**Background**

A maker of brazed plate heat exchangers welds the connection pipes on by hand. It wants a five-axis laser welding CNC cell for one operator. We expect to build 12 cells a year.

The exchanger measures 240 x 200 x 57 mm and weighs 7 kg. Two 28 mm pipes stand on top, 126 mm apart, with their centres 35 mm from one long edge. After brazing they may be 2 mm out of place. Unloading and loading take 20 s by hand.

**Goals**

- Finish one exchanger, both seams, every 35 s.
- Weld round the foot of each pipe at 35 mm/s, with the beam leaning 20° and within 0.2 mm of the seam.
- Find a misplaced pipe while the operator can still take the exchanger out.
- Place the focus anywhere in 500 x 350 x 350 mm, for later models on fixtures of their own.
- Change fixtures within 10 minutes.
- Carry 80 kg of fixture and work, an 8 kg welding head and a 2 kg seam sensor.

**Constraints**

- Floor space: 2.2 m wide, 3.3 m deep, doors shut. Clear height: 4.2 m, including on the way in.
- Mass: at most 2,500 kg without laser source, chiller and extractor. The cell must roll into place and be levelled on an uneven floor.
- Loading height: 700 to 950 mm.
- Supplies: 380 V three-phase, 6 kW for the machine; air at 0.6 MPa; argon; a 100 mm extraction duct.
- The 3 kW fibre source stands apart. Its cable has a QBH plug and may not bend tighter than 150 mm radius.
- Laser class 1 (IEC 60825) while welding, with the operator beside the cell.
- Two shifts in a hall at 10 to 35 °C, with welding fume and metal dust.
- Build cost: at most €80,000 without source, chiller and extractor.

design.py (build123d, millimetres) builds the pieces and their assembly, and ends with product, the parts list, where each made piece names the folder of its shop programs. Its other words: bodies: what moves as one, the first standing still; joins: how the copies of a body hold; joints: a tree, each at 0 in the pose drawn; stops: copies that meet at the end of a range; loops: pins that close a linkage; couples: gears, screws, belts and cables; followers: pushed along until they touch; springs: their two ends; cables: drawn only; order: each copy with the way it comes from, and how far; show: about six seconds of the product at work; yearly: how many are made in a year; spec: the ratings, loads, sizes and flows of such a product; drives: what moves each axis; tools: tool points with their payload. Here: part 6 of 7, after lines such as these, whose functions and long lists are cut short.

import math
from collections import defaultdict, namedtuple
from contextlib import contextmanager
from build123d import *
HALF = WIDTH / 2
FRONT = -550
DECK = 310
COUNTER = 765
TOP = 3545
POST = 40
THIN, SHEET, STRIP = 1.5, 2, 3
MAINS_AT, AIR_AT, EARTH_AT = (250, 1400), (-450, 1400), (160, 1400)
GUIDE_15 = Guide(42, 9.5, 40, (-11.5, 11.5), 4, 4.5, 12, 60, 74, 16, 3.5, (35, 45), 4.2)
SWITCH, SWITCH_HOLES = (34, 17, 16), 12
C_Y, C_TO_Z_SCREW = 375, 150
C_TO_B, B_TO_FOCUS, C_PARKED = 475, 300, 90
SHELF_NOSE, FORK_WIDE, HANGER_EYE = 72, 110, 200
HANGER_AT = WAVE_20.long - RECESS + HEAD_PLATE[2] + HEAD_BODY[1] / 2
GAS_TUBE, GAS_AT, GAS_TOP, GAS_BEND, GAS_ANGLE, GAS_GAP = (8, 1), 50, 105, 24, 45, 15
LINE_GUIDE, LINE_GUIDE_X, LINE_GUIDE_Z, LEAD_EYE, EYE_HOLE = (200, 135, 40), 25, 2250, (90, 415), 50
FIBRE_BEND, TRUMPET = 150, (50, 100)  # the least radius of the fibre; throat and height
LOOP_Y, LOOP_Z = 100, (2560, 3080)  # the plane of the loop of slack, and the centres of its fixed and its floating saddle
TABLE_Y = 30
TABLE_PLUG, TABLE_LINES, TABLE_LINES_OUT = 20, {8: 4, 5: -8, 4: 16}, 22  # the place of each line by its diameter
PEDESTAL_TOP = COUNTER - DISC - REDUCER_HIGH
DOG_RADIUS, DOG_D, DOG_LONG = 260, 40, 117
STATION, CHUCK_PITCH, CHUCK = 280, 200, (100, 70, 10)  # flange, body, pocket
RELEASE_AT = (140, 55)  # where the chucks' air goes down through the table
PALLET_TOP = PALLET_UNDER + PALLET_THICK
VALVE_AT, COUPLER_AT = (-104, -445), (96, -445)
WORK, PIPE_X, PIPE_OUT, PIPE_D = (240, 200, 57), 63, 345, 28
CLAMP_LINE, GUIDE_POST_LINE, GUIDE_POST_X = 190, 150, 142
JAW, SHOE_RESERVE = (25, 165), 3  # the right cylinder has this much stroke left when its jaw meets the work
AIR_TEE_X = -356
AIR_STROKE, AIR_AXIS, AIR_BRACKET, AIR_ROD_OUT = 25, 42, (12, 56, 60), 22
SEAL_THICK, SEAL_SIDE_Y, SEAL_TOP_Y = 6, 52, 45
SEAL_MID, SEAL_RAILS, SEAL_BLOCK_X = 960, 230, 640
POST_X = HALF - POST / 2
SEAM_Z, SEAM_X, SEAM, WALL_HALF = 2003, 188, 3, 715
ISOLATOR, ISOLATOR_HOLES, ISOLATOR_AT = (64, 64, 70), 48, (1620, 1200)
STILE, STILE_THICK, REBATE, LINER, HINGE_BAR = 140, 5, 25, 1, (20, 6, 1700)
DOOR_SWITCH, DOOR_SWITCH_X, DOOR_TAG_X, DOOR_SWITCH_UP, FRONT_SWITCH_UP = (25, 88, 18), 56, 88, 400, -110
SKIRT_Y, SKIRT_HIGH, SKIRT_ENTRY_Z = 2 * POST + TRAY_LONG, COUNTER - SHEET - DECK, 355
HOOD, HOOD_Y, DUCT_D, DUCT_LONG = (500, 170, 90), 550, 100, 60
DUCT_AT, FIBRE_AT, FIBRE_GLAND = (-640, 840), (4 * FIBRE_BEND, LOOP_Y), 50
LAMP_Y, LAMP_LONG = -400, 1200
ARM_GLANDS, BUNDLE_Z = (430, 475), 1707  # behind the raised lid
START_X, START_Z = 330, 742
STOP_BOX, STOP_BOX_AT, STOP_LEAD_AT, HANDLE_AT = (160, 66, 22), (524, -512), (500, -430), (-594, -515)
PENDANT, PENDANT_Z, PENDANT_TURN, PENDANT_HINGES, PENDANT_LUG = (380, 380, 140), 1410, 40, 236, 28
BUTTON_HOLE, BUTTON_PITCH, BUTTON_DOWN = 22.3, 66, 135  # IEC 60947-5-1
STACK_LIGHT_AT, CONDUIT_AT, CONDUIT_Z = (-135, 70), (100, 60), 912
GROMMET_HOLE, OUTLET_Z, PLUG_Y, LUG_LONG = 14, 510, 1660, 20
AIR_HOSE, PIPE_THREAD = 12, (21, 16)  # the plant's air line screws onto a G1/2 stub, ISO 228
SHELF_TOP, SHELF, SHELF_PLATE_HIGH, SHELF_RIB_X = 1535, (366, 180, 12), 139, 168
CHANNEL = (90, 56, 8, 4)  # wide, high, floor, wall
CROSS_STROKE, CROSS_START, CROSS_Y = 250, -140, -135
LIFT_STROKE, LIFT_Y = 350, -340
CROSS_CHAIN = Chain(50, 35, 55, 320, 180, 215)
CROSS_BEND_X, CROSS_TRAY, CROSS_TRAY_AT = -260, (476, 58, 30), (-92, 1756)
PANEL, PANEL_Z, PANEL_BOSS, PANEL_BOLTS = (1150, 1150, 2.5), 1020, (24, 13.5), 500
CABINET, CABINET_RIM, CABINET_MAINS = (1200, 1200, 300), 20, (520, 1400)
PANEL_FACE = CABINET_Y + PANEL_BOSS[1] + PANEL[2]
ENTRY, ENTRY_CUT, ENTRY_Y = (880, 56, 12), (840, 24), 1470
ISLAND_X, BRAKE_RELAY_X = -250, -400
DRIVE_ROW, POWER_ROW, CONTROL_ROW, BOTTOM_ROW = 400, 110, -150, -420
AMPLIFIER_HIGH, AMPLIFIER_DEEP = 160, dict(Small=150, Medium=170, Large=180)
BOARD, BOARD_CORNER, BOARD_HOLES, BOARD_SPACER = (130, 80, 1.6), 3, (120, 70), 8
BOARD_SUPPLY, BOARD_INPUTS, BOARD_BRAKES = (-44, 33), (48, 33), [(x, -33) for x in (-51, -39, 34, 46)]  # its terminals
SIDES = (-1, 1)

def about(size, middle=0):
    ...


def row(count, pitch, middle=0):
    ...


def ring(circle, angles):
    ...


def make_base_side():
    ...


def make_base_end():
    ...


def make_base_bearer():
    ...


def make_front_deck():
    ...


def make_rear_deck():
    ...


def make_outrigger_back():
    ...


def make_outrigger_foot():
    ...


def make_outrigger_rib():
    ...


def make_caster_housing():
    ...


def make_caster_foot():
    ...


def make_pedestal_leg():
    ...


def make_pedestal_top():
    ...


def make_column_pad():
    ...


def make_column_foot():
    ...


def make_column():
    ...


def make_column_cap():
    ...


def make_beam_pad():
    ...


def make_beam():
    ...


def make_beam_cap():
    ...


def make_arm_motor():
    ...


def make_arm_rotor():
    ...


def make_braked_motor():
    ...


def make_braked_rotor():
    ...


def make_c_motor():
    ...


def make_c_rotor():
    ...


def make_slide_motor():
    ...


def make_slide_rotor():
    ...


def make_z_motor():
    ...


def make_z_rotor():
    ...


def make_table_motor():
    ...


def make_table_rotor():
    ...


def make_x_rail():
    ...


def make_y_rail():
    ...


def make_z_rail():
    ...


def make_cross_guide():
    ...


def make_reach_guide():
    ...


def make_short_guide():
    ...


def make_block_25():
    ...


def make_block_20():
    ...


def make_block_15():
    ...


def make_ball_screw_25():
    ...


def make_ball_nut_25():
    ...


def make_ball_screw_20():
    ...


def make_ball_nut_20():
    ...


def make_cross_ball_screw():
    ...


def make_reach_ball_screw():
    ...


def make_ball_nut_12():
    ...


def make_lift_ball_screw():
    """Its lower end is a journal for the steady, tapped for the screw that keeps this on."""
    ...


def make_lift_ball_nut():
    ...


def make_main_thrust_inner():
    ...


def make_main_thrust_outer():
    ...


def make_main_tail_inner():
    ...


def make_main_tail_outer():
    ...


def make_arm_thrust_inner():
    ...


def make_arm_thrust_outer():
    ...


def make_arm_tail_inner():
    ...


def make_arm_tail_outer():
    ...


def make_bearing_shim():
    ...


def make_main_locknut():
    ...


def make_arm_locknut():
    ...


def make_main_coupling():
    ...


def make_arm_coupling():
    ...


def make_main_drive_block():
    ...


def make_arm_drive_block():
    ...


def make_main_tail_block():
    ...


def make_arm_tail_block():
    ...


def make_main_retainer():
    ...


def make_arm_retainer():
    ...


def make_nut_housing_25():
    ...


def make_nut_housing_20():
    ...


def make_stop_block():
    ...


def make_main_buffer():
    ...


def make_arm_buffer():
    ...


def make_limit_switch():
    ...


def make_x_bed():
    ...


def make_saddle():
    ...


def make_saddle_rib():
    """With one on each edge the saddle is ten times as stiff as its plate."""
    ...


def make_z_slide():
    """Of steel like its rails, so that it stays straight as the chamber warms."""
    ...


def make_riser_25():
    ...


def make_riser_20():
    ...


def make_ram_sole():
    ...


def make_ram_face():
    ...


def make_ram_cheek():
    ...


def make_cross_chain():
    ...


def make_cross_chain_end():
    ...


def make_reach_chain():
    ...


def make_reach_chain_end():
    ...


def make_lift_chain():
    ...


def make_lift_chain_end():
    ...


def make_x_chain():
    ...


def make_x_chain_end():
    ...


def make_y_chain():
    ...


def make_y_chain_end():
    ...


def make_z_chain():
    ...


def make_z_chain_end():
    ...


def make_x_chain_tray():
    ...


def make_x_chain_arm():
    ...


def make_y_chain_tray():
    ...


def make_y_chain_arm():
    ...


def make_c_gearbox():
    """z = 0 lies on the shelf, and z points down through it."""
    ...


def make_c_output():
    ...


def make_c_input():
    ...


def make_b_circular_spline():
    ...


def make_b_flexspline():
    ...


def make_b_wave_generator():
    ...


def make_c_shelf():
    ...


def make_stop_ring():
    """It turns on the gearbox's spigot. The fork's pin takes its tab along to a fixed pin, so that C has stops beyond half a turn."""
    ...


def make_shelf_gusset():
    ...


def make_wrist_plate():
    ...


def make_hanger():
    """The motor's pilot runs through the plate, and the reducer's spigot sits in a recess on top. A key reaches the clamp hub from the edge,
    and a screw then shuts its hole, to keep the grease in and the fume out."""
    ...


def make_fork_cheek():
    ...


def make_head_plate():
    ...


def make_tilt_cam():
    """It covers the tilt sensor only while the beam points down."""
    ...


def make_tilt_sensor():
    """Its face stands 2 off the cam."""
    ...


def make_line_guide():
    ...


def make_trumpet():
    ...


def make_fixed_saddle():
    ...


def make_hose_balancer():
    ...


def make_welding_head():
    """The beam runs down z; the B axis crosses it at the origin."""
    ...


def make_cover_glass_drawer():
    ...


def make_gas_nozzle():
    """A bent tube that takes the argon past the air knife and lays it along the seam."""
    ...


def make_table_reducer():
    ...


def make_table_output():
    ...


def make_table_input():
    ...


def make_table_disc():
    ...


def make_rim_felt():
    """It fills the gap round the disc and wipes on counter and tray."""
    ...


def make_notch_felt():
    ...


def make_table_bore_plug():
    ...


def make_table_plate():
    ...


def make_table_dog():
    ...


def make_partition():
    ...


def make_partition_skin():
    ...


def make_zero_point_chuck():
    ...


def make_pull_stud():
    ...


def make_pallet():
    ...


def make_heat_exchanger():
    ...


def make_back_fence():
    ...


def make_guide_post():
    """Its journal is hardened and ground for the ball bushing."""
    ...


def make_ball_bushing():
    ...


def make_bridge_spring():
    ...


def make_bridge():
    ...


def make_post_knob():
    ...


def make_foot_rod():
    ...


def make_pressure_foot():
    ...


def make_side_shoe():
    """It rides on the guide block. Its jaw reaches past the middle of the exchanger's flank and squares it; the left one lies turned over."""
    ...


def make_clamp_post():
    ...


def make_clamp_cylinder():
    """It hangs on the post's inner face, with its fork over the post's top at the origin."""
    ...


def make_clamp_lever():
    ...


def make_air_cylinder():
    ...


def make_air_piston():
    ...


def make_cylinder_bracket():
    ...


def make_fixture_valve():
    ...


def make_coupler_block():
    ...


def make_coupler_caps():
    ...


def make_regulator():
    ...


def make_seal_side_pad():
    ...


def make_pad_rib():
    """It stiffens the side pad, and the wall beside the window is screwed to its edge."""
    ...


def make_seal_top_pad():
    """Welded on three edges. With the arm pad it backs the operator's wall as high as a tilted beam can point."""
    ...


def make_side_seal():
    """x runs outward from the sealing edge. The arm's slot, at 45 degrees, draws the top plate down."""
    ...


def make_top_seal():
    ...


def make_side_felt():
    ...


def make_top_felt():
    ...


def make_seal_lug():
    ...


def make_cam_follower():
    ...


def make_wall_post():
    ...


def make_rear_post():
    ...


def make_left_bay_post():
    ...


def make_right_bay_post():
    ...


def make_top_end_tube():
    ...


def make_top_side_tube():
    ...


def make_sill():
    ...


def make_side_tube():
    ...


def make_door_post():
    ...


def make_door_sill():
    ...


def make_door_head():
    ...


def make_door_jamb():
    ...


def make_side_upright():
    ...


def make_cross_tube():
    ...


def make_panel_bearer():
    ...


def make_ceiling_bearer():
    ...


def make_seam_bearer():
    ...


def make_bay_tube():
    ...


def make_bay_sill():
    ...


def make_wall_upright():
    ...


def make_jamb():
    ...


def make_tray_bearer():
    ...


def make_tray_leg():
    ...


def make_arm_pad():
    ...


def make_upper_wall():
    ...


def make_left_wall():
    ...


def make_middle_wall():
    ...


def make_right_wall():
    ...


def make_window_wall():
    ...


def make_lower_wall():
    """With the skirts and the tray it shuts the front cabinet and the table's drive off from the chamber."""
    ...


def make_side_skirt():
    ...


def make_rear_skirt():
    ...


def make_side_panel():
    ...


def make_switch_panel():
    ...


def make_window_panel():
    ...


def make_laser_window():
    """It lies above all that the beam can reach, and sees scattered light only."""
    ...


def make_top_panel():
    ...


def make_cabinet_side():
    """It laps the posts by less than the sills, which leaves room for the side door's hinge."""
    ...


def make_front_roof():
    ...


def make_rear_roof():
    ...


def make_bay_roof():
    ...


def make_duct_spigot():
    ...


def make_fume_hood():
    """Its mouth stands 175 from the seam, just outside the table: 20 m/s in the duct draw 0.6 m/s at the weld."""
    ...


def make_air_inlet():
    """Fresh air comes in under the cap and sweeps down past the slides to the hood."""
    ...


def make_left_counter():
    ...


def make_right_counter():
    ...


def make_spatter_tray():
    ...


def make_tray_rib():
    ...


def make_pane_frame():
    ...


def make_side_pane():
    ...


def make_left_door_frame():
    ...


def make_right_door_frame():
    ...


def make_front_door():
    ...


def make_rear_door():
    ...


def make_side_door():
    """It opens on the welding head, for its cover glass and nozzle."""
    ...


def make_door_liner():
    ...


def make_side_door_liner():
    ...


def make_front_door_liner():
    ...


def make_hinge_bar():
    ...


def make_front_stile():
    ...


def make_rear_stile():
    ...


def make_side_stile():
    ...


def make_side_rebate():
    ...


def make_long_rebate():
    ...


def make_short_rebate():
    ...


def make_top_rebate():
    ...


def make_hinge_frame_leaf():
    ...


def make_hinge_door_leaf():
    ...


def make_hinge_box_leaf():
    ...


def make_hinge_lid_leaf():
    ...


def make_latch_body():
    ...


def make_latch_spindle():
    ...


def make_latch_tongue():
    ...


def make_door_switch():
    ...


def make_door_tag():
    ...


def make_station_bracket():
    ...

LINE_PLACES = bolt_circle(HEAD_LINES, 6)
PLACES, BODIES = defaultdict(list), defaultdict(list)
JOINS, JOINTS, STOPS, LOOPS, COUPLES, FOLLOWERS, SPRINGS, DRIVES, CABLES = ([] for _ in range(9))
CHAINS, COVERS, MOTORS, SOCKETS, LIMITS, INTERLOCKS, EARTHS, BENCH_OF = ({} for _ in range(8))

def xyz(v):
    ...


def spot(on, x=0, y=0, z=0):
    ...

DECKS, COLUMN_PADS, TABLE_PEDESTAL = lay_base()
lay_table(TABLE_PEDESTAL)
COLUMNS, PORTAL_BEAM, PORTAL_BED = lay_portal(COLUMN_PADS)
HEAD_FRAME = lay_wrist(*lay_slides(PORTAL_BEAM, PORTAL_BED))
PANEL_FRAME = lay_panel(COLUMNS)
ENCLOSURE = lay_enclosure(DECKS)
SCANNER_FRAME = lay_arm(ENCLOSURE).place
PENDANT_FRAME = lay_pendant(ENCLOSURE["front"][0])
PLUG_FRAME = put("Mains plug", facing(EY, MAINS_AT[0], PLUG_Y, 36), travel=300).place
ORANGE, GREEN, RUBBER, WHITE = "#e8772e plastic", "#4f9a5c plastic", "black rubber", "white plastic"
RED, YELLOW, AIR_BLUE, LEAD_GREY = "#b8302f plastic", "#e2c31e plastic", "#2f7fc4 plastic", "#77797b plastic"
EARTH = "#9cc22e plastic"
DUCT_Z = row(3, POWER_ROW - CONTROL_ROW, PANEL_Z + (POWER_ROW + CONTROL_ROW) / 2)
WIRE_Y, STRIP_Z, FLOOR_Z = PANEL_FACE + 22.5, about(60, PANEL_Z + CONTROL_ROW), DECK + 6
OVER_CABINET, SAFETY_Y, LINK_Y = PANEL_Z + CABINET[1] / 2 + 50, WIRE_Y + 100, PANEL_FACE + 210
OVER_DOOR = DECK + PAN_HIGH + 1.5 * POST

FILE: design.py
def cable(d, finish, *course, bend=4):
    """course: corners, each on the body last named. They are rounded to bend diameters, or to a fourth number, as far as that fits."""
    body, knots = "frame", []
    for item in course:
        if isinstance(item, str):
            body = item
        else:
            knots.append((body, Vector(*item[:3]), item[3] if len(item) > 3 else bend * d))
    legs = [b[1] - a[1] for a, b in zip(knots, knots[1:])]
    cuts = [0, *(knot[2] * math.tan(math.radians(a.get_angle(b)) / 2) for knot, a, b in zip(knots[1:], legs, legs[1:])), 0]
    room = [min(1, leg.length / (a + b + 1e-9)) for leg, a, b in zip(legs, cuts, cuts[1:])]
    cuts = [cut * min(room[max(k - 1, 0):k + 1]) for k, cut in enumerate(cuts)]
    through = []
    for k, leg in enumerate(legs):
        way = leg.normalized()
        for body, at in ((knots[k][0], knots[k][1] + way * cuts[k]), (knots[k + 1][0], knots[k + 1][1] - way * cuts[k + 1])):
            if not through or (at - Vector(through[-1][1])).length > 0.5:
                through.append([body, xyz(at), xyz(way)])
    CABLES.append({"d": d, "finish": finish, "through": through})


def lane(piece, across, layer, lead=30):
    """A course through a drag chain, from lead before its fixed end to lead beyond its moving one."""
    c, on, end_at, fixed, moving = CHAINS[piece]
    r = c.radius + layer - 0.8
    return [fixed, spot(on, c.lower + lead, -r, across), *((*spot(on, 1 - r, side * r, across), r) for side in SIDES),
            moving, spot(on, end_at + lead, r, across)]


def leave(terminal, z):
    """From a terminal out of the cabinet, by the entry in its roof or its floor, to that height."""
    x, _, level = terminal
    return [terminal, (x, ENTRY_Y, level), (x, ENTRY_Y, z)]


def on_strip(x):
    return x, WIRE_Y + 12, STRIP_Z[1] - 9


def on_safety(x, up=20):
    return x, SAFETY_Y, PANEL_Z + CONTROL_ROW + up


def under_tray(x):
    """Along the deck, through the rear skirt, and on under the cabinet."""
    return [(x, 500, FLOOR_Z), (x, 740, FLOOR_Z), (x, 830, SKIRT_ENTRY_Z), (x, ENTRY_Y - 110, SKIRT_ENTRY_Z)]


def servo_leads(axis, course):
    """Power with the brake's cores, and encoder. course(k, layer) gives the way between the cabinet and the motor."""
    case, _, m = MOTORS[axis]
    for k, (d, finish, socket) in enumerate(((m.cable, ORANGE, 40), (6, GREEN, 11))):
        plug = [spot(case.place, 0, m.square / 2 + 12 + out, socket - m.long) for out in (28, 0)]
        way = course(k, 7.2 * k - 3.4)
        cable(d, finish, *leave(spot(SOCKETS[axis], 8 * k - 4, k * AMPLIFIER_HIGH / 3.5), way[0][2]), *way, case.body, *plug)


def to_saddle(n, layer):
    """Up from the cabinet and through lane n of the X chain."""
    run = lane("X chain", 10 * n - 25, layer, 80 - 10 * n)
    return [(run[1][0] - 110, 1420 - 2 * layer, OVER_CABINET + 10 * n), (run[1][0] - 110, *run[1][1:]), *run]


def to_z_slide(n, layer):
    """On under the saddle, and through the Y and Z chains to the slide's front."""
    way, y_run, z_run = to_saddle(n, layer), lane("Y chain", 15 - 10 * n, layer, 70 - 10 * n), lane("Z chain", 13.5 - 9 * n, layer, 45 + 10 * n)
    (x, _, z), back, side = way[-1], 1500 - 10 * n, 320 - 10 * n
    return [*way, (x, back, z), (side, back, z), (side, back, y_run[1][2]), (side, *y_run[1][1:]), *y_run,
            (*z_run[1][:2], y_run[-1][2]), *z_run[2:], (110 - 10 * n, 415 + layer, z_run[-1][2])]


def wire_welding_axes():
    def to_fork(n, layer, across):
        """Torsion cable: it is tied at the top of the slide, and twists along the 900 that it hangs down the C axis."""
        way = to_z_slide(n, layer)
        x, y, _ = spot(HEAD_FRAME, across, 19)
        below = ((19, C_TO_B - 60), (60, C_TO_B - 120), (60, HANGER_EYE), (HANGER_AT + 65, HANGER_EYE))
        return [*way, (*way[-1][:2], 2810), (x, y, 2810), (x, y, LINE_GUIDE_Z - 10), "fork", *(spot(HEAD_FRAME, across, *p) for p in below)]

    def y_course(k, layer):
        way = to_saddle(5, layer)
        return [*way, (way[-1][0], 1715 + 29 * k, way[-1][2]), (way[-1][0], 1715 + 29 * k, 2114)]

    def to_limits(axis, *course):
        """Beside the drive block to the first switch, and on to the second."""
        first, second = (switch.place * Pos(0, 0, SWITCH[2] / 2) for switch in LIMITS[axis])
        body, half = LIMITS[axis][0].body, SWITCH[0] / 2
        cable(5, LEAD_GREY, *course, *(spot(first, *p) for p in ((-265, -30), (-95, -30), (-50, 0), (-half, 0))))
        cable(5, LEAD_GREY, body, spot(first, half), spot(second, half))

    servo_leads("X", lambda k, layer: [(-700, 1440 - 2 * layer, OVER_CABINET), (-700, 1440 - 2 * layer, 2020), (-700, 1220, 2020)])
    servo_leads("Y", y_course)
    servo_leads("Z", lambda k, layer: [*to_z_slide(0, layer), (100, 415 + layer, 2957 + 29 * k), (100, 605, 2957 + 29 * k)])
    servo_leads("C", lambda k, layer: [*to_z_slide(3, layer), (LEAD_EYE[0], 415 + layer, 2160), (60, C_Y - 70, 2082 + 29 * k)])
    servo_leads("B", lambda k, layer: to_fork(1, layer, 8 * k))
    servo_leads("table", lambda k, layer: [*reversed(under_tray(30 + 10 * k)), (30 + 10 * k, 340, FLOOR_Z), (0, 300, 470 - 29 * k)])
    to_limits("X", *leave(on_strip(-360), OVER_CABINET), (-607, 1400, OVER_CABINET), (-607, 1400, 1886), (-607, 1000, 1886), (-650, 1000, 1886), (-650, 1054, 1903))
    way = to_saddle(4, 0)
    to_limits("Y", *leave(on_strip(-180), way[0][2]), *way, (way[-1][0], 1667, way[-1][2]))
    way = to_z_slide(2, -3)
    to_limits("Z", *leave(on_strip(-170), way[0][2]), *way, (80, 412, 2874))
    way, sensor = to_fork(2, 3, -8), INTERLOCKS["tilt"].place
    cable(5, YELLOW, *leave(on_safety(350), way[0][2]), *way, spot(sensor, z=45), spot(sensor, z=12))


def feed_head():
    """Fibre, water out and back, air knife, shield gas and camera lead run as one bundle: down from the roof, round the fixed saddle,
    over the balancer's, and through the trumpet down the C axis, where C twists them by 135 degrees a metre at most."""
    (x, y), top, r = FIBRE_AT, TOP + THIN + 30, FIBRE_BEND

    def hanging(u, v, *on_head):
        low, high = LOOP_Z[0] - r - u, LOOP_Z[1] + r - u
        loop = [(x + u, y + v, low, r + u), (2 * r - u, y + v, low, r + u), (2 * r - u, y + v, high, r - u), (u, y + v, high, r - u), (u, y + v, 2950, 2 * r)]
        return [*loop, "Z slide", (u, C_Y + v, LINE_GUIDE_Z + 160, 2 * r), (u, C_Y + v, LINE_GUIDE_Z - 200),
                "fork", (*spot(HEAD_FRAME, v, -u, C_TO_B - 70), r), "head", *(spot(HEAD_FRAME, *p) for p in on_head)]

    def from_cabinet(terminal, k, u, v):
        side = 690 + 10 * k
        return [*leave(terminal, OVER_CABINET), (side, 1420, OVER_CABINET), (side, 1420, 3450), (side, y + v, 3450), (x + u, y + v, 3450)]

    *hoses, gas, camera, interlock = LINE_PLACES
    cable(12, YELLOW, (x, y, top), *hanging(0, 0, (0, 0, 165)))
    for (u, v), finish, port, out in zip(hoses, (RED, AIR_BLUE, RUBBER), (10, -10, -76), (80, 88, 96)):
        cable(6, finish, (x + u, y + v, top), *hanging(u, v, (out, -u, 120), (out, 0, port), (52, 0, port)))
    cable(6, WHITE, (x + gas[0], y + gas[1], top), *hanging(*gas, (104, 18, 140), (104, 18, -75), (0, GAS_AT, -75), (0, GAS_AT, -GAS_TOP)))
    cable(5, GREEN, *from_cabinet((280, PANEL_FACE + 90, 600), 0, *camera), *hanging(*camera, (-80, 0, 170), (-80, 0, 92)))
    cable(5, YELLOW, *from_cabinet(on_safety(380), 1, *interlock), (x + interlock[0], y + interlock[1], top))  # the laser source's interlock and control
    start, hood_z, r = HOOD_Y + HOOD[2] + DUCT_LONG / 2, COUNTER + HOOD[1] / 2, 3.1 * DUCT_D
    cable(DUCT_D, LEAD_GREY, (0, start, hood_z), (0, start + r, hood_z), (0, start + r, hood_z + 2 * r), (*DUCT_AT, hood_z + 2 * r),
          (*DUCT_AT, TOP + THIN - DUCT_LONG / 2), bend=3.1)


def wire_arm():
    def bundle(n, k):
        """From the cabinet along the right wall, through a gland, and into the wrapped bundle."""
        u, v = ring(11, [90 * n])[0]
        x, z, side, y = ARM_GLANDS[k] + u, 1560 + 10 * n, 680 + 10 * k, -35 + u / 2 + 9 * (0.5 - k)
        return [(side, 1520 + 10 * k, OVER_CABINET + 10 * n), (side, 1380, z), (side, 75, z), (x, 75, z), (x, 75, BUNDLE_Z + v), (x, y, BUNDLE_Z + v), (250, y, BUNDLE_Z + v, 110)]

    def to_boom(n, k, layer):
        run = lane("Cross chain", 10 * n - 10, layer, 30 + 10 * n)
        return [*bundle(n, k), (150, *run[1][1:], 110), *run[2:], (run[-1][0], -90 - 12 * n, run[-1][2]), (run[-1][0], -90 - 12 * n, 1740 - layer)]

    def to_barrel(n, k, layer):
        way, run = to_boom(n, k, layer), lane("Reach chain", 15 - 10 * n, layer, 24)
        return [*way, (run[1][0], way[-1][1], run[1][2]), *run[2:], (*run[-1][:2], 1885 - layer)]

    servo_leads("cross", lambda k, layer: [*bundle(3, k), (200, -45 + layer, 1615), (200, -45 + layer, SHELF_TOP + 5), (-205, -45 + layer, SHELF_TOP + 5),
                                           (-250 + 15 * k, -170, 1450 - 40 * k), (-325 + 40 * k, -205, 1420 - 10 * k), (-335 + 35 * k, -205, 1500)])
    servo_leads("reach", lambda k, layer: [*to_boom(0, k, layer), (-133, -90, 1740 - layer)])
    servo_leads("lift", lambda k, layer: [*to_barrel(1, k, layer), (18 - 8 * k, LIFT_Y, 1885 - layer)])
    run = lane("Lift chain", 0, 0, 24)
    cable(6, RUBBER, (508, -79.5, 1438), (508, -105, 1438), (500, -100, 1500), (433, -34, 1525), (433, -34, 1640), (380, -35, BUNDLE_Z - 10),
          *to_barrel(2, 0, 0)[6:], (-55, -300, 1885), (-60, run[1][1], 1860), (-60, *run[1][1:]), *run[:-1],
          (*run[-1][:2], 1455, 80), (-45, run[-1][1], 1455), (-45, LIFT_Y - 18, 1455))
    sensor_y = CROSS_Y - CHANNEL[0] / 2 - 4
    cable(4, RUBBER, (-67, sensor_y, 1562), (-67, sensor_y - 6, 1513), (0, -105, 1513), (20, -105, 1450, 60), (140, -105, 1450, 60), (135, -105, 1513),
          (125, sensor_y - 6, 1513), (125, sensor_y, 1562), bend=4.5)
    way = bundle(2, 0)
    cable(4, RUBBER, *leave(on_strip(-150), way[0][2]), *way, (225, -60, 1650), (255, -100, 1590),
          (255, sensor_y - 8, 1560), (170, sensor_y, 1567), (130, sensor_y, 1567))
    cable(34, RUBBER, (CROSS_BEND_X + CROSS_CHAIN.lower, -35, 1776), (158, -35, 1776), (250, -35, BUNDLE_Z), (400, -35, BUNDLE_Z), bend=3.2)


def wire_box():
    def through_wall(n):
        u, v = ring(11, [90 * n])[0]
        return [(670, 1540, OVER_CABINET + 10 * n), (670, 1380, 1500 + 10 * n), (670, 120, 1500 + 10 * n), (633 + u, 60, 1515 + v), (633 + u, -62 - 10 * n, 1515 + v)]

    cable(7, RUBBER, *leave((-350, WIRE_Y + 12, 1151), OVER_CABINET), *through_wall(0), (644, -50, 1442))
    cable(6, GREEN, *leave((-40, PANEL_FACE + 97.5, 895), OVER_CABINET + 10), *through_wall(1), (400, -95, 1545, 30), (365, -110, 1380, 70), (536, -110, 1380, 50),
          (536, -110, 1438), (536, -79.5, 1438))
    cable(5, RUBBER, (510, 60, SEAM_Z), (600, 60, SEAM_Z), *through_wall(2)[3:], (550, -50, 1515), (550, -50, 1478))
    cable(3, EARTH, *leave((-330, WIRE_Y + 12, 1151), OVER_CABINET + 30), *through_wall(3),
          *(spot(EARTHS["box"], 0, *p) for p in ((20, 85), (20, 0), (0, 0))))
    x, y, z = spot(EARTHS["lid"], y=12)
    cable(3, EARTH, "lid", spot(EARTHS["lid"]), (x, y, z), (x, y - 40, z), "frame", (x, y - 40, z - 45), *(spot(EARTHS["box"], -4, *p) for p in ((40, 100), (40, 0), (0, 0))))
    for k, finish in enumerate((RED, AIR_BLUE)):
        cable(3, finish, (636 + 16 * k, -50, 1358), (636 + 16 * k, -50, 1318 - 8 * k), (608 - 12 * k, -50, 1318 - 8 * k), (608 - 12 * k, -50, 1337.5))
        cable(3, finish, (596 + 12 * k, -30, 1462.5), (596 + 12 * k, -45, 1494 + 5 * k), (566 - 6 * k, -30, 1494 + 5 * k), (566 - 6 * k, -30, 1478))
    cable(5, WHITE, (480, -73.5, 1345), (480, -150, 1345), (485, -150, 1245, 55), (365, -150, 1245, 55), (360, -145, 1430), (410, -70, 1535),
          (526, -37, 1535), (526, -37, 2150), (515, -48, 2183))
    cable(6, RUBBER, (634, -40, 1442), (620, -55, 1480), (590, -60, 1530), (535, -38, 1530), (535, -38, 2140), (500, -50, 2165), (500, -50, 2183))
    cable(6, RUBBER, (655, -45, 1442), (670, -50, 1540), (531, -29, 1538), (531, -29, 2432), (531, LAMP_Y + 35, 2432), bend=3.5)
    cable(45, RUBBER, (531, -34, 1600), (531, -34, 2183))


def wire_controls():
    def to_strip(slot):
        """Up through the cabinet's floor to the lower terminal strip, by the lowest duct's open front."""
        return [*reversed(leave((slot, WIRE_Y, DUCT_Z[0] + 55), SKIRT_ENTRY_Z)), (slot, WIRE_Y, STRIP_Z[0])]

    def along_deck(x, slot):
        return [*under_tray(x), *to_strip(slot)]

    def from_interlock(name, way, x, slot):
        end, out = (spot(INTERLOCKS[name].place, 0, way * (DOOR_SWITCH[1] / 2 + lead), DOOR_SWITCH[2] / 2) for lead in (0, 30))
        cable(5, YELLOW, end, out, (x, out[1] + 70, out[2]), (x, out[1] + 90, FLOOR_Z), *under_tray(x), *reversed(leave(on_safety(slot, -20), SKIRT_ENTRY_Z)))

    from_interlock("table", -1, 74, 370)
    for side in SIDES:
        switch, x = (side * (DOG_RADIUS + SWITCH[0] / 2), TABLE_Y, PEDESTAL_TOP + 8), side * 315
        cable(5, LEAD_GREY, switch, (x, *switch[1:]), (x, TABLE_Y, FLOOR_Z), *along_deck(x, -250 + side * 70))
        x = side * START_X
        cable(6, LEAD_GREY, (x, FRONT, START_Z), (x, FRONT + 60, START_Z), (x, FRONT + 60, FLOOR_Z), *along_deck(x, -250 + side * 86))
        x = side * DOOR_SWITCH_X
        from_interlock(("front", side), -1, x, 356 + side * 4)
        cable(5, YELLOW, (x, 1818, 1751), (x, 1818, DECK + 100), (x, 1700, FLOOR_Z), (-200 + side * 8, 1580, FLOOR_Z), *to_strip(-200 + side * 8))
    x, y, z = spot(ENCLOSURE["side stile"].place, DOOR_SWITCH_X - STILE / 4, DOOR_SWITCH_UP + DOOR_SWITCH[1] / 2, STILE_THICK + DOOR_SWITCH[2] / 2)
    cable(5, YELLOW, (x, y, z), (x, y, z + 30), (690, y, OVER_DOOR), (690, 1560, OVER_DOOR), (690, 1560, FLOOR_Z), (-140, 1560, FLOOR_Z), *to_strip(-140))
    x, y, z = STOP_BOX_AT[0] - STOP_BOX[0] / 2, STOP_BOX_AT[1], COUNTER + STOP_BOX[2] / 2
    cable(6, LEAD_GREY, (x + 14, y, z), (x - 60, y, z), (x - 60, STOP_LEAD_AT[1], z + 18), (*STOP_LEAD_AT, z + 18), (*STOP_LEAD_AT, FLOOR_Z),
          (350, -300, FLOOR_Z), *along_deck(350, -148))
    post_y, under = FRONT + POST / 2, -PENDANT[1] / 2
    x, y, z = spot(PENDANT_FRAME, *CONDUIT_AT, under)
    cable(8, RUBBER, "pendant", *(spot(PENDANT_FRAME, CONDUIT_AT[0], *p) for p in ((40, -30), (75, -30), (CONDUIT_AT[1], under + 50), (CONDUIT_AT[1], under + 10))))
    for u in row(5, BUTTON_PITCH):
        for pole, finish in zip(about(10, u), (RED, AIR_BLUE)):
            cable(3, finish, "pendant", *(spot(PENDANT_FRAME, pole, *p) for p in ((42, -BUTTON_DOWN), (60, -BUTTON_DOWN), (60, -55), (40, -55))))
    u, v = STACK_LIGHT_AT
    cable(5, LEAD_GREY, "pendant", *(spot(PENDANT_FRAME, u, *p) for p in ((v, -under), (v, 90), (40, 90))))
    cable(18, RUBBER, "pendant", (x, y, z + 10), (x, y, z - 70, 150), (x - 50, y, 1010, 150), "frame", (x - 50, post_y, CONDUIT_Z), (-HALF, post_y, CONDUIT_Z))
    cable(7, RUBBER, (-HALF, post_y, CONDUIT_Z), (23 - HALF, post_y, CONDUIT_Z), (23 - HALF, post_y, CONDUIT_Z - 60), (-POST_X, post_y - 8, OUTLET_Z + 60),
          (-POST_X, post_y - 8, OUTLET_Z), (-POST_X, post_y + 70, OUTLET_Z), (-350, -300, FLOOR_Z), *along_deck(-350, -352), bend=3.2)


def wire_panel():
    """Links through the ducts: x and z of one terminal, the duct, and x and z of the other."""
    drives = [((-350 + 50 * (k % 5), 1160), 2, (on.position.X, 1340)) for k, on in enumerate(SOCKETS.values())]
    mains = [((400, 1088), 1, (300, 1087)), ((300, 1173), 2, (250, 1173)), ((250, 1087), 1, (-100, 1088)), ((-100, 1172), 2, (-150, 1160)),
             ((350, 1088), 1, (50, 1088)), ((54, 1172), 2, (150, 1192.5)), ((46, 1172), 2, (-300, 1160))]
    control = [((100, 1067.5), 1, (-100, 915)), ((-100, 825), 0, (-250, 840)), ((-200, 900), 1, (50, 920)), ((250, 820), 0, (350, 820)),
               ((400, 920), 1, (300, 1087)), ((350, 920), 1, (250, 1087)), ((-150, 840), 0, (400, 820)), ((100, 820), 0, (-50, 812.5)),
               ((150, 820), 0, (200, 680)), ((-300, 840), 0, (-200, 650)),
               ((-104, 915), 1, (BRAKE_RELAY_X + 4, 1080)), ((396, 920), 1, (BRAKE_RELAY_X - 4, 1080)), ((354, 820), 0, (AIR_AT[0], 650))]
    for finish, links, front in ((RUBBER, drives + mains, 0), (AIR_BLUE, control, 6)):
        for k, ((x0, z0), duct, (x1, z1)) in enumerate(links):
            y, z = WIRE_Y + front - 6 * (k % 2), DUCT_Z[duct] + 5 * (k % 3 - 1)
            cable(5, finish, (x0, y, z0), *([(x0, y, z), (x1, y, z)] if abs(x0 - x1) > 1 else []), (x1, y, z1), bend=3.2)
    ports = [spot(on, y=-AMPLIFIER_HIGH / 3.5) for on in SOCKETS.values()]
    for (x0, y0, z0), (x1, y1, z1) in zip([(285, PANEL_FACE + 101, 890), *ports], ports):
        cable(5, GREEN, (x0 - 5, y0, z0), (x0 - 5, LINK_Y, z0), (x1 + 5, LINK_Y, z1), (x1 + 5, y1, z1))
    for k, group in enumerate((("table", "cross", "reach", "lift"), "XYZCB")):
        ports, out = [spot(SOCKETS[axis], y=9) for axis in group], LINK_Y + 10 + 8 * k
        for (x0, y0, z0), (x1, y1, z1) in zip([on_safety(412, 10 + 10 * k), *ports], ports):
            cable(4, YELLOW, (x0 - 5, y0, z0), (x0 - 5, out, z0), (x1 + 5, out, z1), (x1 + 5, y1, z1))
    board = PANEL_FRAME * Pos(0, BOTTOM_ROW, BOARD_SPACER + BOARD[2])
    for k, ((u, v), axis) in enumerate([(BOARD_SUPPLY, None), (BOARD_INPUTS, None), *zip(BOARD_BRAKES, ("Z", "B", "table", "lift"))]):
        x, y, z = spot(board, u, v + math.copysign(25, v), 4)
        end = spot(SOCKETS[axis], y=-9) if axis else [(BRAKE_RELAY_X, WIRE_Y + 76, 1089), (-268, WIRE_Y + 12, STRIP_Z[0] + 9)][k]
        out = LINK_Y - 65 * (not axis) + 6 * k
        under_drives = [(x, out, 1320), (end[0], out, 1320)] if axis else []
        cable(4, RED, spot(board, u, v + math.copysign(4, v), 4), (x, y, z), (x, out, z), *under_drives, (end[0], out, end[2]), end)
    (y, z), half = ISOLATOR_AT, ISOLATOR[1] / 2
    cable(16, RUBBER, spot(PLUG_FRAME), spot(PLUG_FRAME, z=MAINS_AT[1] - PLUG_Y), (*MAINS_AT, 396), (695, y, 396), (695, y, z - half), bend=3.2)
    cable(16, RUBBER, (695, y, z + half), (695, y, 1725), (*CABINET_MAINS, 1725), (*CABINET_MAINS, 1163), (380, CABINET_MAINS[1], 1163), (380, PANEL_FACE + 59.5, 1163))
    stud = Pos(*EARTH_AT, DECK)
    cable(6, EARTH, spot(stud, z=22), spot(stud, z=60), *reversed(leave((-132, WIRE_Y + 12, 1109), DECK + 60)))
    cable(6, EARTH, spot(stud, 6.5, 0, 8), spot(stud, 50, 0, 8), *reversed(leave(spot(EARTHS["panel"], y=70), DECK + 8)), spot(EARTHS["panel"]))
    x, y, _ = spot(EARTHS["switch panel"], z=50)
    cable(6, EARTH, *(spot(EARTHS["switch panel"], y=out) for out in (0, 50)), (x, y, 1050), (x, y, DECK + POST), *(spot(EARTHS["enclosure"], y=out) for out in (40, 0)))
    cable(6, EARTH, spot(stud, 0, 6.5, 8), spot(stud, 0, 45, 8), spot(stud, 420, 45, 8), *(spot(EARTHS["enclosure"], 0, *p) for p in ((50, 60), (50, 0), (0, 0))))


def pipe_air():
    def to_seal(x, y, port, out):
        """Along the side, above the door, and down to a seal cylinder; out: from its axis."""
        return [(x, y, OVER_DOOR), (x, 260, OVER_DOOR), (port, 140, OVER_DOOR), (port, 140, SEAL_MID), (port, SEAL_SIDE_Y - GUIDE_15.high + AIR_AXIS + out, SEAL_MID)]

    def over_cabinet(terminal, x):
        return [*leave(terminal, OVER_CABINET), (x, ENTRY_Y, OVER_CABINET)]

    island_y, island_z = PANEL_FACE + 80, PANEL_Z + BOTTOM_ROW
    cable(AIR_HOSE, AIR_BLUE, (*AIR_AT, DECK + 10), (*AIR_AT, island_z - 28), (AIR_AT[0], island_y, island_z - 28))
    cable(AIR_HOSE, AIR_BLUE, (AIR_AT[0], island_y, island_z), (AIR_AT[0], 1360, island_z), (ISLAND_X, 1360, island_z - 28), (ISLAND_X, island_y, island_z - 28))
    for side in SIDES:
        for k, port in enumerate((670, 586)):
            x, outlet = side * (670 - 12 * k), ISLAND_X + side * (35 - 12 * k)
            cable(6, AIR_BLUE, *over_cabinet((outlet, island_y, island_z + 28), x), *to_seal(x, ENTRY_Y, side * port, 28))
        cable(4, LEAD_GREY, *over_cabinet(on_strip(-250 + side * 10), side * 680), *to_seal(side * 680, ENTRY_Y, side * 630, 12))
        x, y, z = spot(INTERLOCKS["seal", side].place, 0, DOOR_SWITCH[1] / 2, DOOR_SWITCH[2] / 2)
        cable(5, YELLOW, *over_cabinet(on_safety(364 + side * 4), side * 650), *((side * 650, v, OVER_DOOR) for v in (ENTRY_Y, 200)), (x, y, OVER_DOOR), (x, y, z))
    for k, station in enumerate("AB"):
        on = Pos(0, TABLE_Y, PALLET_TOP) * Rot(0, 0, 180 * k)

        def local(*points):
            return [(*spot(on, *p[:3]), *p[3:]) for p in points]

        def through_table(d, x, start):
            """The lines twist in the reducer's bore as the table turns."""
            u, v = TABLE_LINES[d], -TABLE_LINES_OUT
            below = spot(on, u, v, -300)
            return [*leave(start, SKIRT_ENTRY_Z), *reversed(under_tray(x)), (x, below[1], FLOOR_Z), (*below[:2], FLOOR_Z), below,
                    "table", *local((u, v, -50), (u, v, 25 + u))]

        valve_x, valve_y = VALVE_AT
        cable(8, RUBBER, *through_table(8, -100 - 20 * k, (-230 - 20 * k, island_y, island_z)), *local((-44, -79, 20), (-408, -79, 20), (-408, -115, 20)))
        cable(5, RUBBER, *through_table(5, -110 - 20 * k, on_strip(-302 - 8 * k)),
              *local((-56, -91, 20), (-345, -91, 6), (-345, -270, 6), (-170, valve_y + 8, 36), (valve_x - 22, valve_y + 8, 36)))
        (x, out), chuck, port, under = RELEASE_AT, CHUCK_PITCH / 2, -48, -75
        cable(4, AIR_BLUE, *through_table(4, -140 - 10 * k, (-270 - 15 * k, island_y, island_z)),
              *local((x, -out, 20), (x, -out, under), (chuck + 6, -STATION, under), (chuck + 6, -STATION, port)))
        cable(4, AIR_BLUE, "table", *local((chuck - 6, -STATION, port), (chuck - 6, -STATION, under), (-chuck, -STATION, under), (-chuck, -STATION, port)))
        cable(10, RUBBER, "table", *local((-408, -125, 65), (-475, -105, 150, 40), (-310, -110, 150, 90), (-300, -125, 8), (-330, -260, 8), (-180, valve_y - 5, 14), (valve_x - 22, valve_y - 5, 14)))
        # From a tee ahead of the regulator, line pressure for the left shoe and the levers
        cable(6, RUBBER, "table", *local((AIR_TEE_X, -79, 20), (AIR_TEE_X, -275, 12), (-180, valve_y - 5, 28), (valve_x - 22, valve_y - 5, 28)))
        for side, hand in zip(SIDES, ("left", "right")):
            def from_valve(u, z):
                return local((valve_x + u, valve_y - 20, z), (valve_x + u, valve_y - 38, z), (side * 150, valve_y - 33, 6), (side * 280, -330, 6))

            for z, port in ((12, 384), (42, 300)):
                cable(4, RUBBER, "table", *from_valve(side * 10, z), *local((side * port, -222, 6), (side * port, -222, 86), (side * port, -CLAMP_LINE, 86), (side * port, -CLAMP_LINE, 70)))
            for u, z in ((-10, 165), (10, 130)):
                cable(4, RUBBER, "table", *from_valve(u, 27), *local((side * 288, u / 4 - 240, 6)), f"{station} {hand} shoe",
                      *local((side * 280, -235, z - 15, 60), (side * 208, -235, z), (side * 208, -CLAMP_LINE - 15, z)))
            cable(3, LEAD_GREY, "table", *local((valve_x, valve_y - 15, 27 + side * 8)), *from_valve(0, 27 + side * 8)[1:],
                  *local((side * 340, -230, 6), (side * 340, -230, AIR_AXIS), (side * 340, -CLAMP_LINE - 12, AIR_AXIS)))


# Supply rails
#   380 V three-phase, 25 A: plug, deck gland, isolator, main breaker.
#   220 V to each drive: two safety contactors in series, a branch breaker of its own (C6, C10, C16 by its size), the upper strip.
#   220 V, 6 A, twice, ahead of the contactors: to the main supply, and to the terminal box's breaker for lamp, monitor and box supply.
#   24 V, 20 A: main supply, fuse unit, lower strip; for PLC, safety controller, PC, switch, pendant, sensors and valves.
#   24 V, 1.9 A: fuse unit, brake relay, brake board.
#   24 V, 3.1 A: box supply, for the scan controller, scanner and chamber camera.
#   Earth: from the upper strip to the deck's stud and the terminal box with its lid, and from the stud to panel, enclosure and switch panel;
#     motors and lamp by a core of their cables.
#   Air, 0.6 MPa: deck fitting, dump valve, valve island; from there to the seal cylinders, each fixture's regulator and valves, and each pair of chucks.
#     The regulator gives the right shoe's valve 0.4 MPa; those of the left shoe and the levers have a hose of their own at line pressure.
#     The island's pilot check valves hold the seal where it stands when the air is gone.
#   Laser source, chiller, gas and extractor stand apart: their lines end at the roof.
# Motors: an orange power and a green encoder cable from each drive
#   The drives of table and C are limited to what their reducers bear, 490 and 80 Nm at the output.
#   table, 1500 W, 32 A peak drive: along the deck. X, 750 W, 17 A peak: up the beam.
#   Y and Z, 750 W, 17 A peak; C, 400 W, and B, 200 W, 10 A peak: through the X, Y and Z chains as far as each lies; B on through the bore of C.
#   cross, reach and lift, 200 W, 10 A peak: through the wall's glands, the bundle, and the cross and reach chains.
# Brakes of Z, B, table and lift: once the drive reports torque, a PLC output works a channel of the brake board.
#   Its red lead joins two cores of the power cable at the drive. With the brake relay open, all four are set whatever the PLC or the board does.
# Inputs of the PLC: limit switches of X, Y, Z and table and the cylinders' reed switches (grey), and the arm's slot sensors.
# Inputs of the safety controller, two channels each: both emergency stops, the palm buttons, the coded switches of the five doors,
#   of the table (a tag at each station) and of both side seals (whose slots hold the top seal down), and the tilt sensor of B.
# Outputs of the safety controller, each read back:
#   laser interlock: closed only with all doors shut, the table at a station, the seal shut, and the beam within 40 degrees of straight down;
#   STO of table, cross, reach and lift, and the fixture valves' supply: on only while both palm buttons are held;
#   STO of X, Y, Z, C and B: on while the doors are shut and the table is at a station, so that they weld while the other fixture is loaded;
#   brake relay, dump valve and contactors: an emergency stop or an open door stops the drives, sets the brakes and vents the air,
#     and takes torque and power away 0.3 s later, when the brakes hold.
# Heat: the cabinet's 350 W leave by its 4.3 m2 of steel wall, at a rise of 15 K; no chamber air goes through it.
for _lay in (wire_welding_axes, feed_head, wire_arm, wire_box, wire_controls, wire_panel, pipe_air):
    _lay()

# ================================================================ the work cycle
WELD_TILT, WELD_STEPS, APPROACH = 20, 24, 150


def on_seam(turn, lifted=0):
    """The five axes, with the focus at the root of the inner station's right pipe and the beam leaning in."""
    c, s, tilt = math.cos(math.radians(turn)), math.sin(math.radians(turn)), math.radians(WELD_TILT)
    lean = B_TO_FOCUS * math.sin(tilt) + PIPE_D / 2
    axes = {"X": PIPE_X - lean * c, "Y": TABLE_Y + PIPE_OUT - C_Y - lean * s,
            "Z": PALLET_TOP + WORK[2] + B_TO_FOCUS * math.cos(tilt) - HEAD_FRAME.position.Z + lifted, "C": turn - C_PARKED, "B": -WELD_TILT}
    return {axis: round(value, 1) for axis, value in axes.items()}


# Clamp, scan both pipes, turn, seal, and weld one seam at 41 mm/s, for which X and Y run a circle of radius 117 at 340 mm/s.
SHOW = [{"move": {"A left shoe": AIR_STROKE, "A right shoe": AIR_STROKE - SHOE_RESERVE, "cross": -45, "reach": 32}, "seconds": 0.4},
        {"move": {"A left lever": 90, "A right lever": 90, "lift": -250}, "seconds": 0.6},
        {"move": {"cross": 110}, "seconds": 0.5},
        {"move": {"cross": 0, "reach": 0, "lift": 0}, "seconds": 0.5},
        {"move": {"table": 180}, "seconds": 1.2},
        {"move": {"left seal": AIR_STROKE}, "seconds": 0.2},
        {"move": on_seam(C_PARKED - 180, APPROACH), "seconds": 0.6},
        {"move": on_seam(C_PARKED - 180), "seconds": 0.3},
        *({"move": on_seam(C_PARKED - 180 + 360 * k / WELD_STEPS), "seconds": 0.09, "steady": True} for k in range(1, WELD_STEPS + 1)),
        {"move": on_seam(C_PARKED + 180, APPROACH), "seconds": 0.3}]


def copies(piece, shape):
    return [place * shape for place in PLACES[piece]]


if __name__ == "__main__":
    assembly = Compound(children=[
        *copies("Base side", make_base_side()),  # Base side
        *copies("Base end", make_base_end()),  # Base end
        *copies("Base bearer", make_base_bearer()),  # Base bearer
        *copies("Front deck", make_front_deck()),  # Front deck
        *copies("Rear deck", make_rear_deck()),  # Rear deck
        *copies("Outrigger back", make_outrigger_back()),  # Outrigger back
        *copies("Outrigger foot", make_outrigger_foot()),  # Outrigger foot
        *copies("Outrigger rib", make_outrigger_rib()),  # Outrigger rib
        *copies("Caster housing", make_caster_housing()),  # Caster housing
        *copies("Caster foot", make_caster_foot()),  # Caster foot
        *copies("Pedestal leg", make_pedestal_leg()),  # Pedestal leg
        *copies("Pedestal top", make_pedestal_top()),  # Pedestal top
        *copies("Column pad", make_column_pad()),  # Column pad
        *copies("Column foot", make_column_foot()),  # Column foot
        *copies("Column", make_column()),  # Column
        *copies("Column cap", make_column_cap()),  # Column cap
        *copies("Beam pad", make_beam_pad()),  # Beam pad
        *copies("Beam", make_beam()),  # Beam
        *copies("Beam cap", make_beam_cap()),  # Beam cap
        *copies("Arm motor", make_arm_motor()),  # Arm motor
        *copies("Arm rotor", make_arm_rotor()),  # Arm rotor
        *copies("Braked motor", make_braked_motor()),  # Braked motor
        *copies("Braked rotor", make_braked_rotor()),  # Braked rotor
        *copies("C motor", make_c_motor()),  # C motor
        *copies("C rotor", make_c_rotor()),  # C rotor
        *copies("Slide motor", make_slide_motor()),  # Slide motor
        *copies("Slide rotor", make_slide_rotor()),  # Slide rotor
        *copies("Z motor", make_z_motor()),  # Z motor
        *copies("Z rotor", make_z_rotor()),  # Z rotor
        *copies("Table motor", make_table_motor()),  # Table motor
        *copies("Table rotor", make_table_rotor()),  # Table rotor
        *copies("X rail", make_x_rail()),  # X rail
        *copies("Y rail", make_y_rail()),  # Y rail
        *copies("Z rail", make_z_rail()),  # Z rail
        *copies("Cross guide", make_cross_guide()),  # Cross guide
        *copies("Reach guide", make_reach_guide()),  # Reach guide
        *copies("Short guide", make_short_guide()),  # Short guide
        *copies("Block 25", make_block_25()),  # Block 25
        *copies("Block 20", make_block_20()),  # Block 20
        *copies("Block 15", make_block_15()),  # Block 15
        *copies("Ball screw 25", make_ball_screw_25()),  # Ball screw 25
        *copies("Ball nut 25", make_ball_nut_25()),  # Ball nut 25
        *copies("Ball screw 20", make_ball_screw_20()),  # Ball screw 20
        *copies("Ball nut 20", make_ball_nut_20()),  # Ball nut 20
        *copies("Cross ball screw", make_cross_ball_screw()),  # Cross ball screw
        *copies("Reach ball screw", make_reach_ball_screw()),  # Reach ball screw
        *copies("Ball nut 12", make_ball_nut_12()),  # Ball nut 12
        *copies("Lift ball screw", make_lift_ball_screw()),  # Lift ball screw
        *copies("Lift ball nut", make_lift_ball_nut()),  # Lift ball nut
        *copies("Main thrust inner", make_main_thrust_inner()),  # Main thrust inner
        *copies("Main thrust outer", make_main_thrust_outer()),  # Main thrust outer
        *copies("Main tail inner", make_main_tail_inner()),  # Main tail inner
        *copies("Main tail outer", make_main_tail_outer()),  # Main tail outer
        *copies("Arm thrust inner", make_arm_thrust_inner()),  # Arm thrust inner
        *copies("Arm thrust outer", make_arm_thrust_outer()),  # Arm thrust outer
        *copies("Arm tail inner", make_arm_tail_inner()),  # Arm tail inner
        *copies("Arm tail outer", make_arm_tail_outer()),  # Arm tail outer
        *copies("Bearing shim", make_bearing_shim()),  # Bearing shim
        *copies("Main locknut", make_main_locknut()),  # Main locknut
        *copies("Arm locknut", make_arm_locknut()),  # Arm locknut
        *copies("Main coupling", make_main_coupling()),  # Main coupling
        *copies("Arm coupling", make_arm_coupling()),  # Arm coupling
        *copies("Main drive block", make_main_drive_block()),  # Main drive block
        *copies("Arm drive block", make_arm_drive_block()),  # Arm drive block
        *copies("Main tail block", make_main_tail_block()),  # Main tail block
        *copies("Arm tail block", make_arm_tail_block()),  # Arm tail block
        *copies("Main retainer", make_main_retainer()),  # Main retainer
        *copies("Arm retainer", make_arm_retainer()),  # Arm retainer
        *copies("Nut housing 25", make_nut_housing_25()),  # Nut housing 25
        *copies("Nut housing 20", make_nut_housing_20()),  # Nut housing 20
        *copies("Stop block", make_stop_block()),  # Stop block
        *copies("Main buffer", make_main_buffer()),  # Main buffer
        *copies("Arm buffer", make_arm_buffer()),  # Arm buffer
        *copies("Limit switch", make_limit_switch()),  # Limit switch
        *copies("X bed", make_x_bed()),  # X bed
        *copies("Saddle", make_saddle()),  # Saddle
        *copies("Saddle rib", make_saddle_rib()),  # Saddle rib
        *copies("Z slide", make_z_slide()),  # Z slide
        *copies("Riser 25", make_riser_25()),  # Riser 25
        *copies("Riser 20", make_riser_20()),  # Riser 20
        *copies("Ram sole", make_ram_sole()),  # Ram sole
        *copies("Ram face", make_ram_face()),  # Ram face
        *copies("Ram cheek", make_ram_cheek()),  # Ram cheek

        *copies("Cross chain", make_cross_chain()),  # Cross chain
        *copies("Cross chain end", make_cross_chain_end()),  # Cross chain end
        *copies("Reach chain", make_reach_chain()),  # Reach chain
        *copies("Reach chain end", make_reach_chain_end()),  # Reach chain end
        *copies("Lift chain", make_lift_chain()),  # Lift chain
        *copies("Lift chain end", make_lift_chain_end()),  # Lift chain end
        *copies("X chain", make_x_chain()),  # X chain
        *copies("X chain end", make_x_chain_end()),  # X chain end
        *copies("Y chain", make_y_chain()),  # Y chain
        *copies("Y chain end", make_y_chain_end()),  # Y chain end
        *copies("Z chain", make_z_chain()),  # Z chain
        *copies("Z chain end", make_z_chain_end()),  # Z chain end
        *copies("X chain tray", make_x_chain_tray()),  # X chain tray
        *copies("X chain arm", make_x_chain_arm()),  # X chain arm
        *copies("Y chain tray", make_y_chain_tray()),  # Y chain tray
        *copies("Y chain arm", make_y_chain_arm()),  # Y chain arm
        *copies("C gearbox", make_c_gearbox()),  # C gearbox
        *copies("C output", make_c_output()),  # C output
        *copies("C input", make_c_input()),  # C input
        *copies("B circular spline", make_b_circular_spline()),  # B circular spline
        *copies("B flexspline", make_b_flexspline()),  # B flexspline
        *copies("B wave generator", make_b_wave_generator()),  # B wave generator
        *copies("C shelf", make_c_shelf()),  # C shelf
        *copies("Stop ring", make_stop_ring()),  # Stop ring
        *copies("Shelf gusset", make_shelf_gusset()),  # Shelf gusset
        *copies("Wrist plate", make_wrist_plate()),  # Wrist plate
        *copies("Hanger", make_hanger()),  # Hanger
        *copies("Fork cheek", make_fork_cheek()),  # Fork cheek
        *copies("Head plate", make_head_plate()),  # Head plate
        *copies("Tilt cam", make_tilt_cam()),  # Tilt cam
        *copies("Tilt sensor", make_tilt_sensor()),  # Tilt sensor
        *copies("Line guide", make_line_guide()),  # Line guide
        *copies("Trumpet", make_trumpet()),  # Trumpet
        *copies("Fixed saddle", make_fixed_saddle()),  # Fixed saddle
        *copies("Hose balancer", make_hose_balancer()),  # Hose balancer
        *copies("Welding head", make_welding_head()),  # Welding head
        *copies("Cover glass drawer", make_cover_glass_drawer()),  # Cover glass drawer
        *copies("Gas nozzle", make_gas_nozzle()),  # Gas nozzle
        *copies("Table reducer", make_table_reducer()),  # Table reducer
        *copies("Table output", make_table_output()),  # Table output
        *copies("Table input", make_table_input()),  # Table input
        *copies("Table disc", make_table_disc()),  # Table disc
        *copies("Rim felt", make_rim_felt()),  # Rim felt
        *copies("Notch felt", make_notch_felt()),  # Notch felt
        *copies("Table bore plug", make_table_bore_plug()),  # Table bore plug
        *copies("Table plate", make_table_plate()),  # Table plate
        *copies("Table dog", make_table_dog()),  # Table dog
        *copies("Partition", make_partition()),  # Partition
        *copies("Partition skin", make_partition_skin()),  # Partition skin
        *copies("Zero point chuck", make_zero_point_chuck()),  # Zero point chuck
        *copies("Pull stud", make_pull_stud()),  # Pull stud
        *copies("Pallet", make_pallet()),  # Pallet
        *copies("Heat exchanger", make_heat_exchanger()),  # Heat exchanger
        *copies("Back fence", make_back_fence()),  # Back fence
        *copies("Guide post", make_guide_post()),  # Guide post
        *copies("Ball bushing", make_ball_bushing()),  # Ball bushing
        *copies("Bridge spring", make_bridge_spring()),  # Bridge spring
        *copies("Bridge", make_bridge()),  # Bridge
        *copies("Post knob", make_post_knob()),  # Post knob
        *copies("Foot rod", make_foot_rod()),  # Foot rod
        *copies("Pressure foot", make_pressure_foot()),  # Pressure foot
        *copies("Side shoe", make_side_shoe()),  # Side shoe
        *copies("Clamp post", make_clamp_post()),  # Clamp post
        *copies("Clamp cylinder", make_clamp_cylinder()),  # Clamp cylinder
        *copies("Clamp lever", make_clamp_lever()),  # Clamp lever
        *copies("Air cylinder", make_air_cylinder()),  # Air cylinder
        *copies("Air piston", make_air_piston()),  # Air piston
        *copies("Cylinder bracket", make_cylinder_bracket()),  # Cylinder bracket
        *copies("Fixture valve", make_fixture_valve()),  # Fixture valve
        *copies("Coupler block", make_coupler_block()),  # Coupler block
        *copies("Coupler caps", make_coupler_caps()),  # Coupler caps
        *copies("Regulator", make_regulator()),  # Regulator
        *copies("Seal side pad", make_seal_side_pad()),  # Seal side pad
        *copies("Pad rib", make_pad_rib()),  # Pad rib
        *copies("Seal top pad", make_seal_top_pad()),  # Seal top pad
        *copies("Side seal", make_side_seal()),  # Side seal
        *copies("Top seal", make_top_seal()),  # Top seal
        *copies("Side felt", make_side_felt()),  # Side felt
        *copies("Top felt", make_top_felt()),  # Top felt
        *copies("Seal lug", make_seal_lug()),  # Seal lug
        *copies("Cam follower", make_cam_follower()),  # Cam follower
        *copies("Wall post", make_wall_post()),  # Wall post
        *copies("Rear post", make_rear_post()),  # Rear post
        *copies("Left bay post", make_left_bay_post()),  # Left bay post
        *copies("Right bay post", make_right_bay_post()),  # Right bay post
        *copies("Top end tube", make_top_end_tube()),  # Top end tube
        *copies("Top side tube", make_top_side_tube()),  # Top side tube
        *copies("Sill", make_sill()),  # Sill
        *copies("Side tube", make_side_tube()),  # Side tube
        *copies("Door post", make_door_post()),  # Door post
        *copies("Door sill", make_door_sill()),  # Door sill
        *copies("Door head", make_door_head()),  # Door head
        *copies("Door jamb", make_door_jamb()),  # Door jamb
        *copies("Side upright", make_side_upright()),  # Side upright
        *copies("Cross tube", make_cross_tube()),  # Cross tube
        *copies("Panel bearer", make_panel_bearer()),  # Panel bearer
        *copies("Ceiling bearer", make_ceiling_bearer()),  # Ceiling bearer
        *copies("Seam bearer", make_seam_bearer()),  # Seam bearer
        *copies("Bay tube", make_bay_tube()),  # Bay tube
        *copies("Bay sill", make_bay_sill()),  # Bay sill
        *copies("Wall upright", make_wall_upright()),  # Wall upright
        *copies("Jamb", make_jamb()),  # Jamb
        *copies("Tray bearer", make_tray_bearer()),  # Tray bearer
        *copies("Tray leg", make_tray_leg()),  # Tray leg
        *copies("Arm pad", make_arm_pad()),  # Arm pad
        *copies("Upper wall", make_upper_wall()),  # Upper wall
        *copies("Left wall", make_left_wall()),  # Left wall
        *copies("Middle wall", make_middle_wall()),  # Middle wall
        *copies("Right wall", make_right_wall()),  # Right wall
        *copies("Window wall", make_window_wall()),  # Window wall
        *copies("Lower wall", make_lower_wall()),  # Lower wall
        *copies("Side skirt", make_side_skirt()),  # Side skirt
        *copies("Rear skirt", make_rear_skirt()),  # Rear skirt
        *copies("Side panel", make_side_panel()),  # Side panel
        *copies("Switch panel", make_switch_panel()),  # Switch panel
        *copies("Window panel", make_window_panel()),  # Window panel
        *copies("Laser window", make_laser_window()),  # Laser window
        *copies("Top panel", make_top_panel()),  # Top panel
        *copies("Cabinet side", make_cabinet_side()),  # Cabinet side
        *copies("Front roof", make_front_roof()),  # Front roof
        *copies("Rear roof", make_rear_roof()),  # Rear roof
        *copies("Bay roof", make_bay_roof()),  # Bay roof
        *copies("Duct spigot", make_duct_spigot()),  # Duct spigot
        *copies("Fume hood", make_fume_hood()),  # Fume hood
        *copies("Air inlet", make_air_inlet()),  # Air inlet
        *copies("Left counter", make_left_counter()),  # Left counter
        *copies("Right counter", make_right_counter()),  # Right counter
        *copies("Spatter tray", make_spatter_tray()),  # Spatter tray
        *copies("Tray rib", make_tray_rib()),  # Tray rib
        *copies("Pane frame", make_pane_frame()),  # Pane frame
        *copies("Side pane", make_side_pane()),  # Side pane
        *copies("Left door frame", make_left_door_frame()),  # Left door frame
        *copies("Right door frame", make_right_door_frame()),  # Right door frame
        *copies("Front door", make_front_door()),  # Front door
        *copies("Rear door", make_rear_door()),  # Rear door
        *copies("Side door", make_side_door()),  # Side door
        *copies("Door liner", make_door_liner()),  # Door liner
        *copies("Side door liner", make_side_door_liner()),  # Side door liner
        *copies("Front door liner", make_front_door_liner()),  # Front door liner
        *copies("Hinge bar", make_hinge_bar()),  # Hinge bar
        *copies("Front stile", make_front_stile()),  # Front stile
        *copies("Rear stile", make_rear_stile()),  # Rear stile
        *copies("Side stile", make_side_stile()),  # Side stile
        *copies("Side rebate", make_side_rebate()),  # Side rebate
        *copies("Long rebate", make_long_rebate()),  # Long rebate
        *copies("Short rebate", make_short_rebate()),  # Short rebate
        *copies("Top rebate", make_top_rebate()),  # Top rebate
        *copies("Hinge frame leaf", make_hinge_frame_leaf()),  # Hinge frame leaf
        *copies("Hinge door leaf", make_hinge_door_leaf()),  # Hinge door leaf
        *copies("Hinge box leaf", make_hinge_box_leaf()),  # Hinge box leaf
        *copies("Hinge lid leaf", make_hinge_lid_leaf()),  # Hinge lid leaf
        *copies("Latch body", make_latch_body()),  # Latch body
        *copies("Latch spindle", make_latch_spindle()),  # Latch spindle
        *copies("Latch tongue", make_latch_tongue()),  # Latch tongue
        *copies("Door switch", make_door_switch()),  # Door switch
        *copies("Door tag", make_door_tag()),  # Door tag
        *copies("Station bracket", make_station_bracket()),  # Station bracket
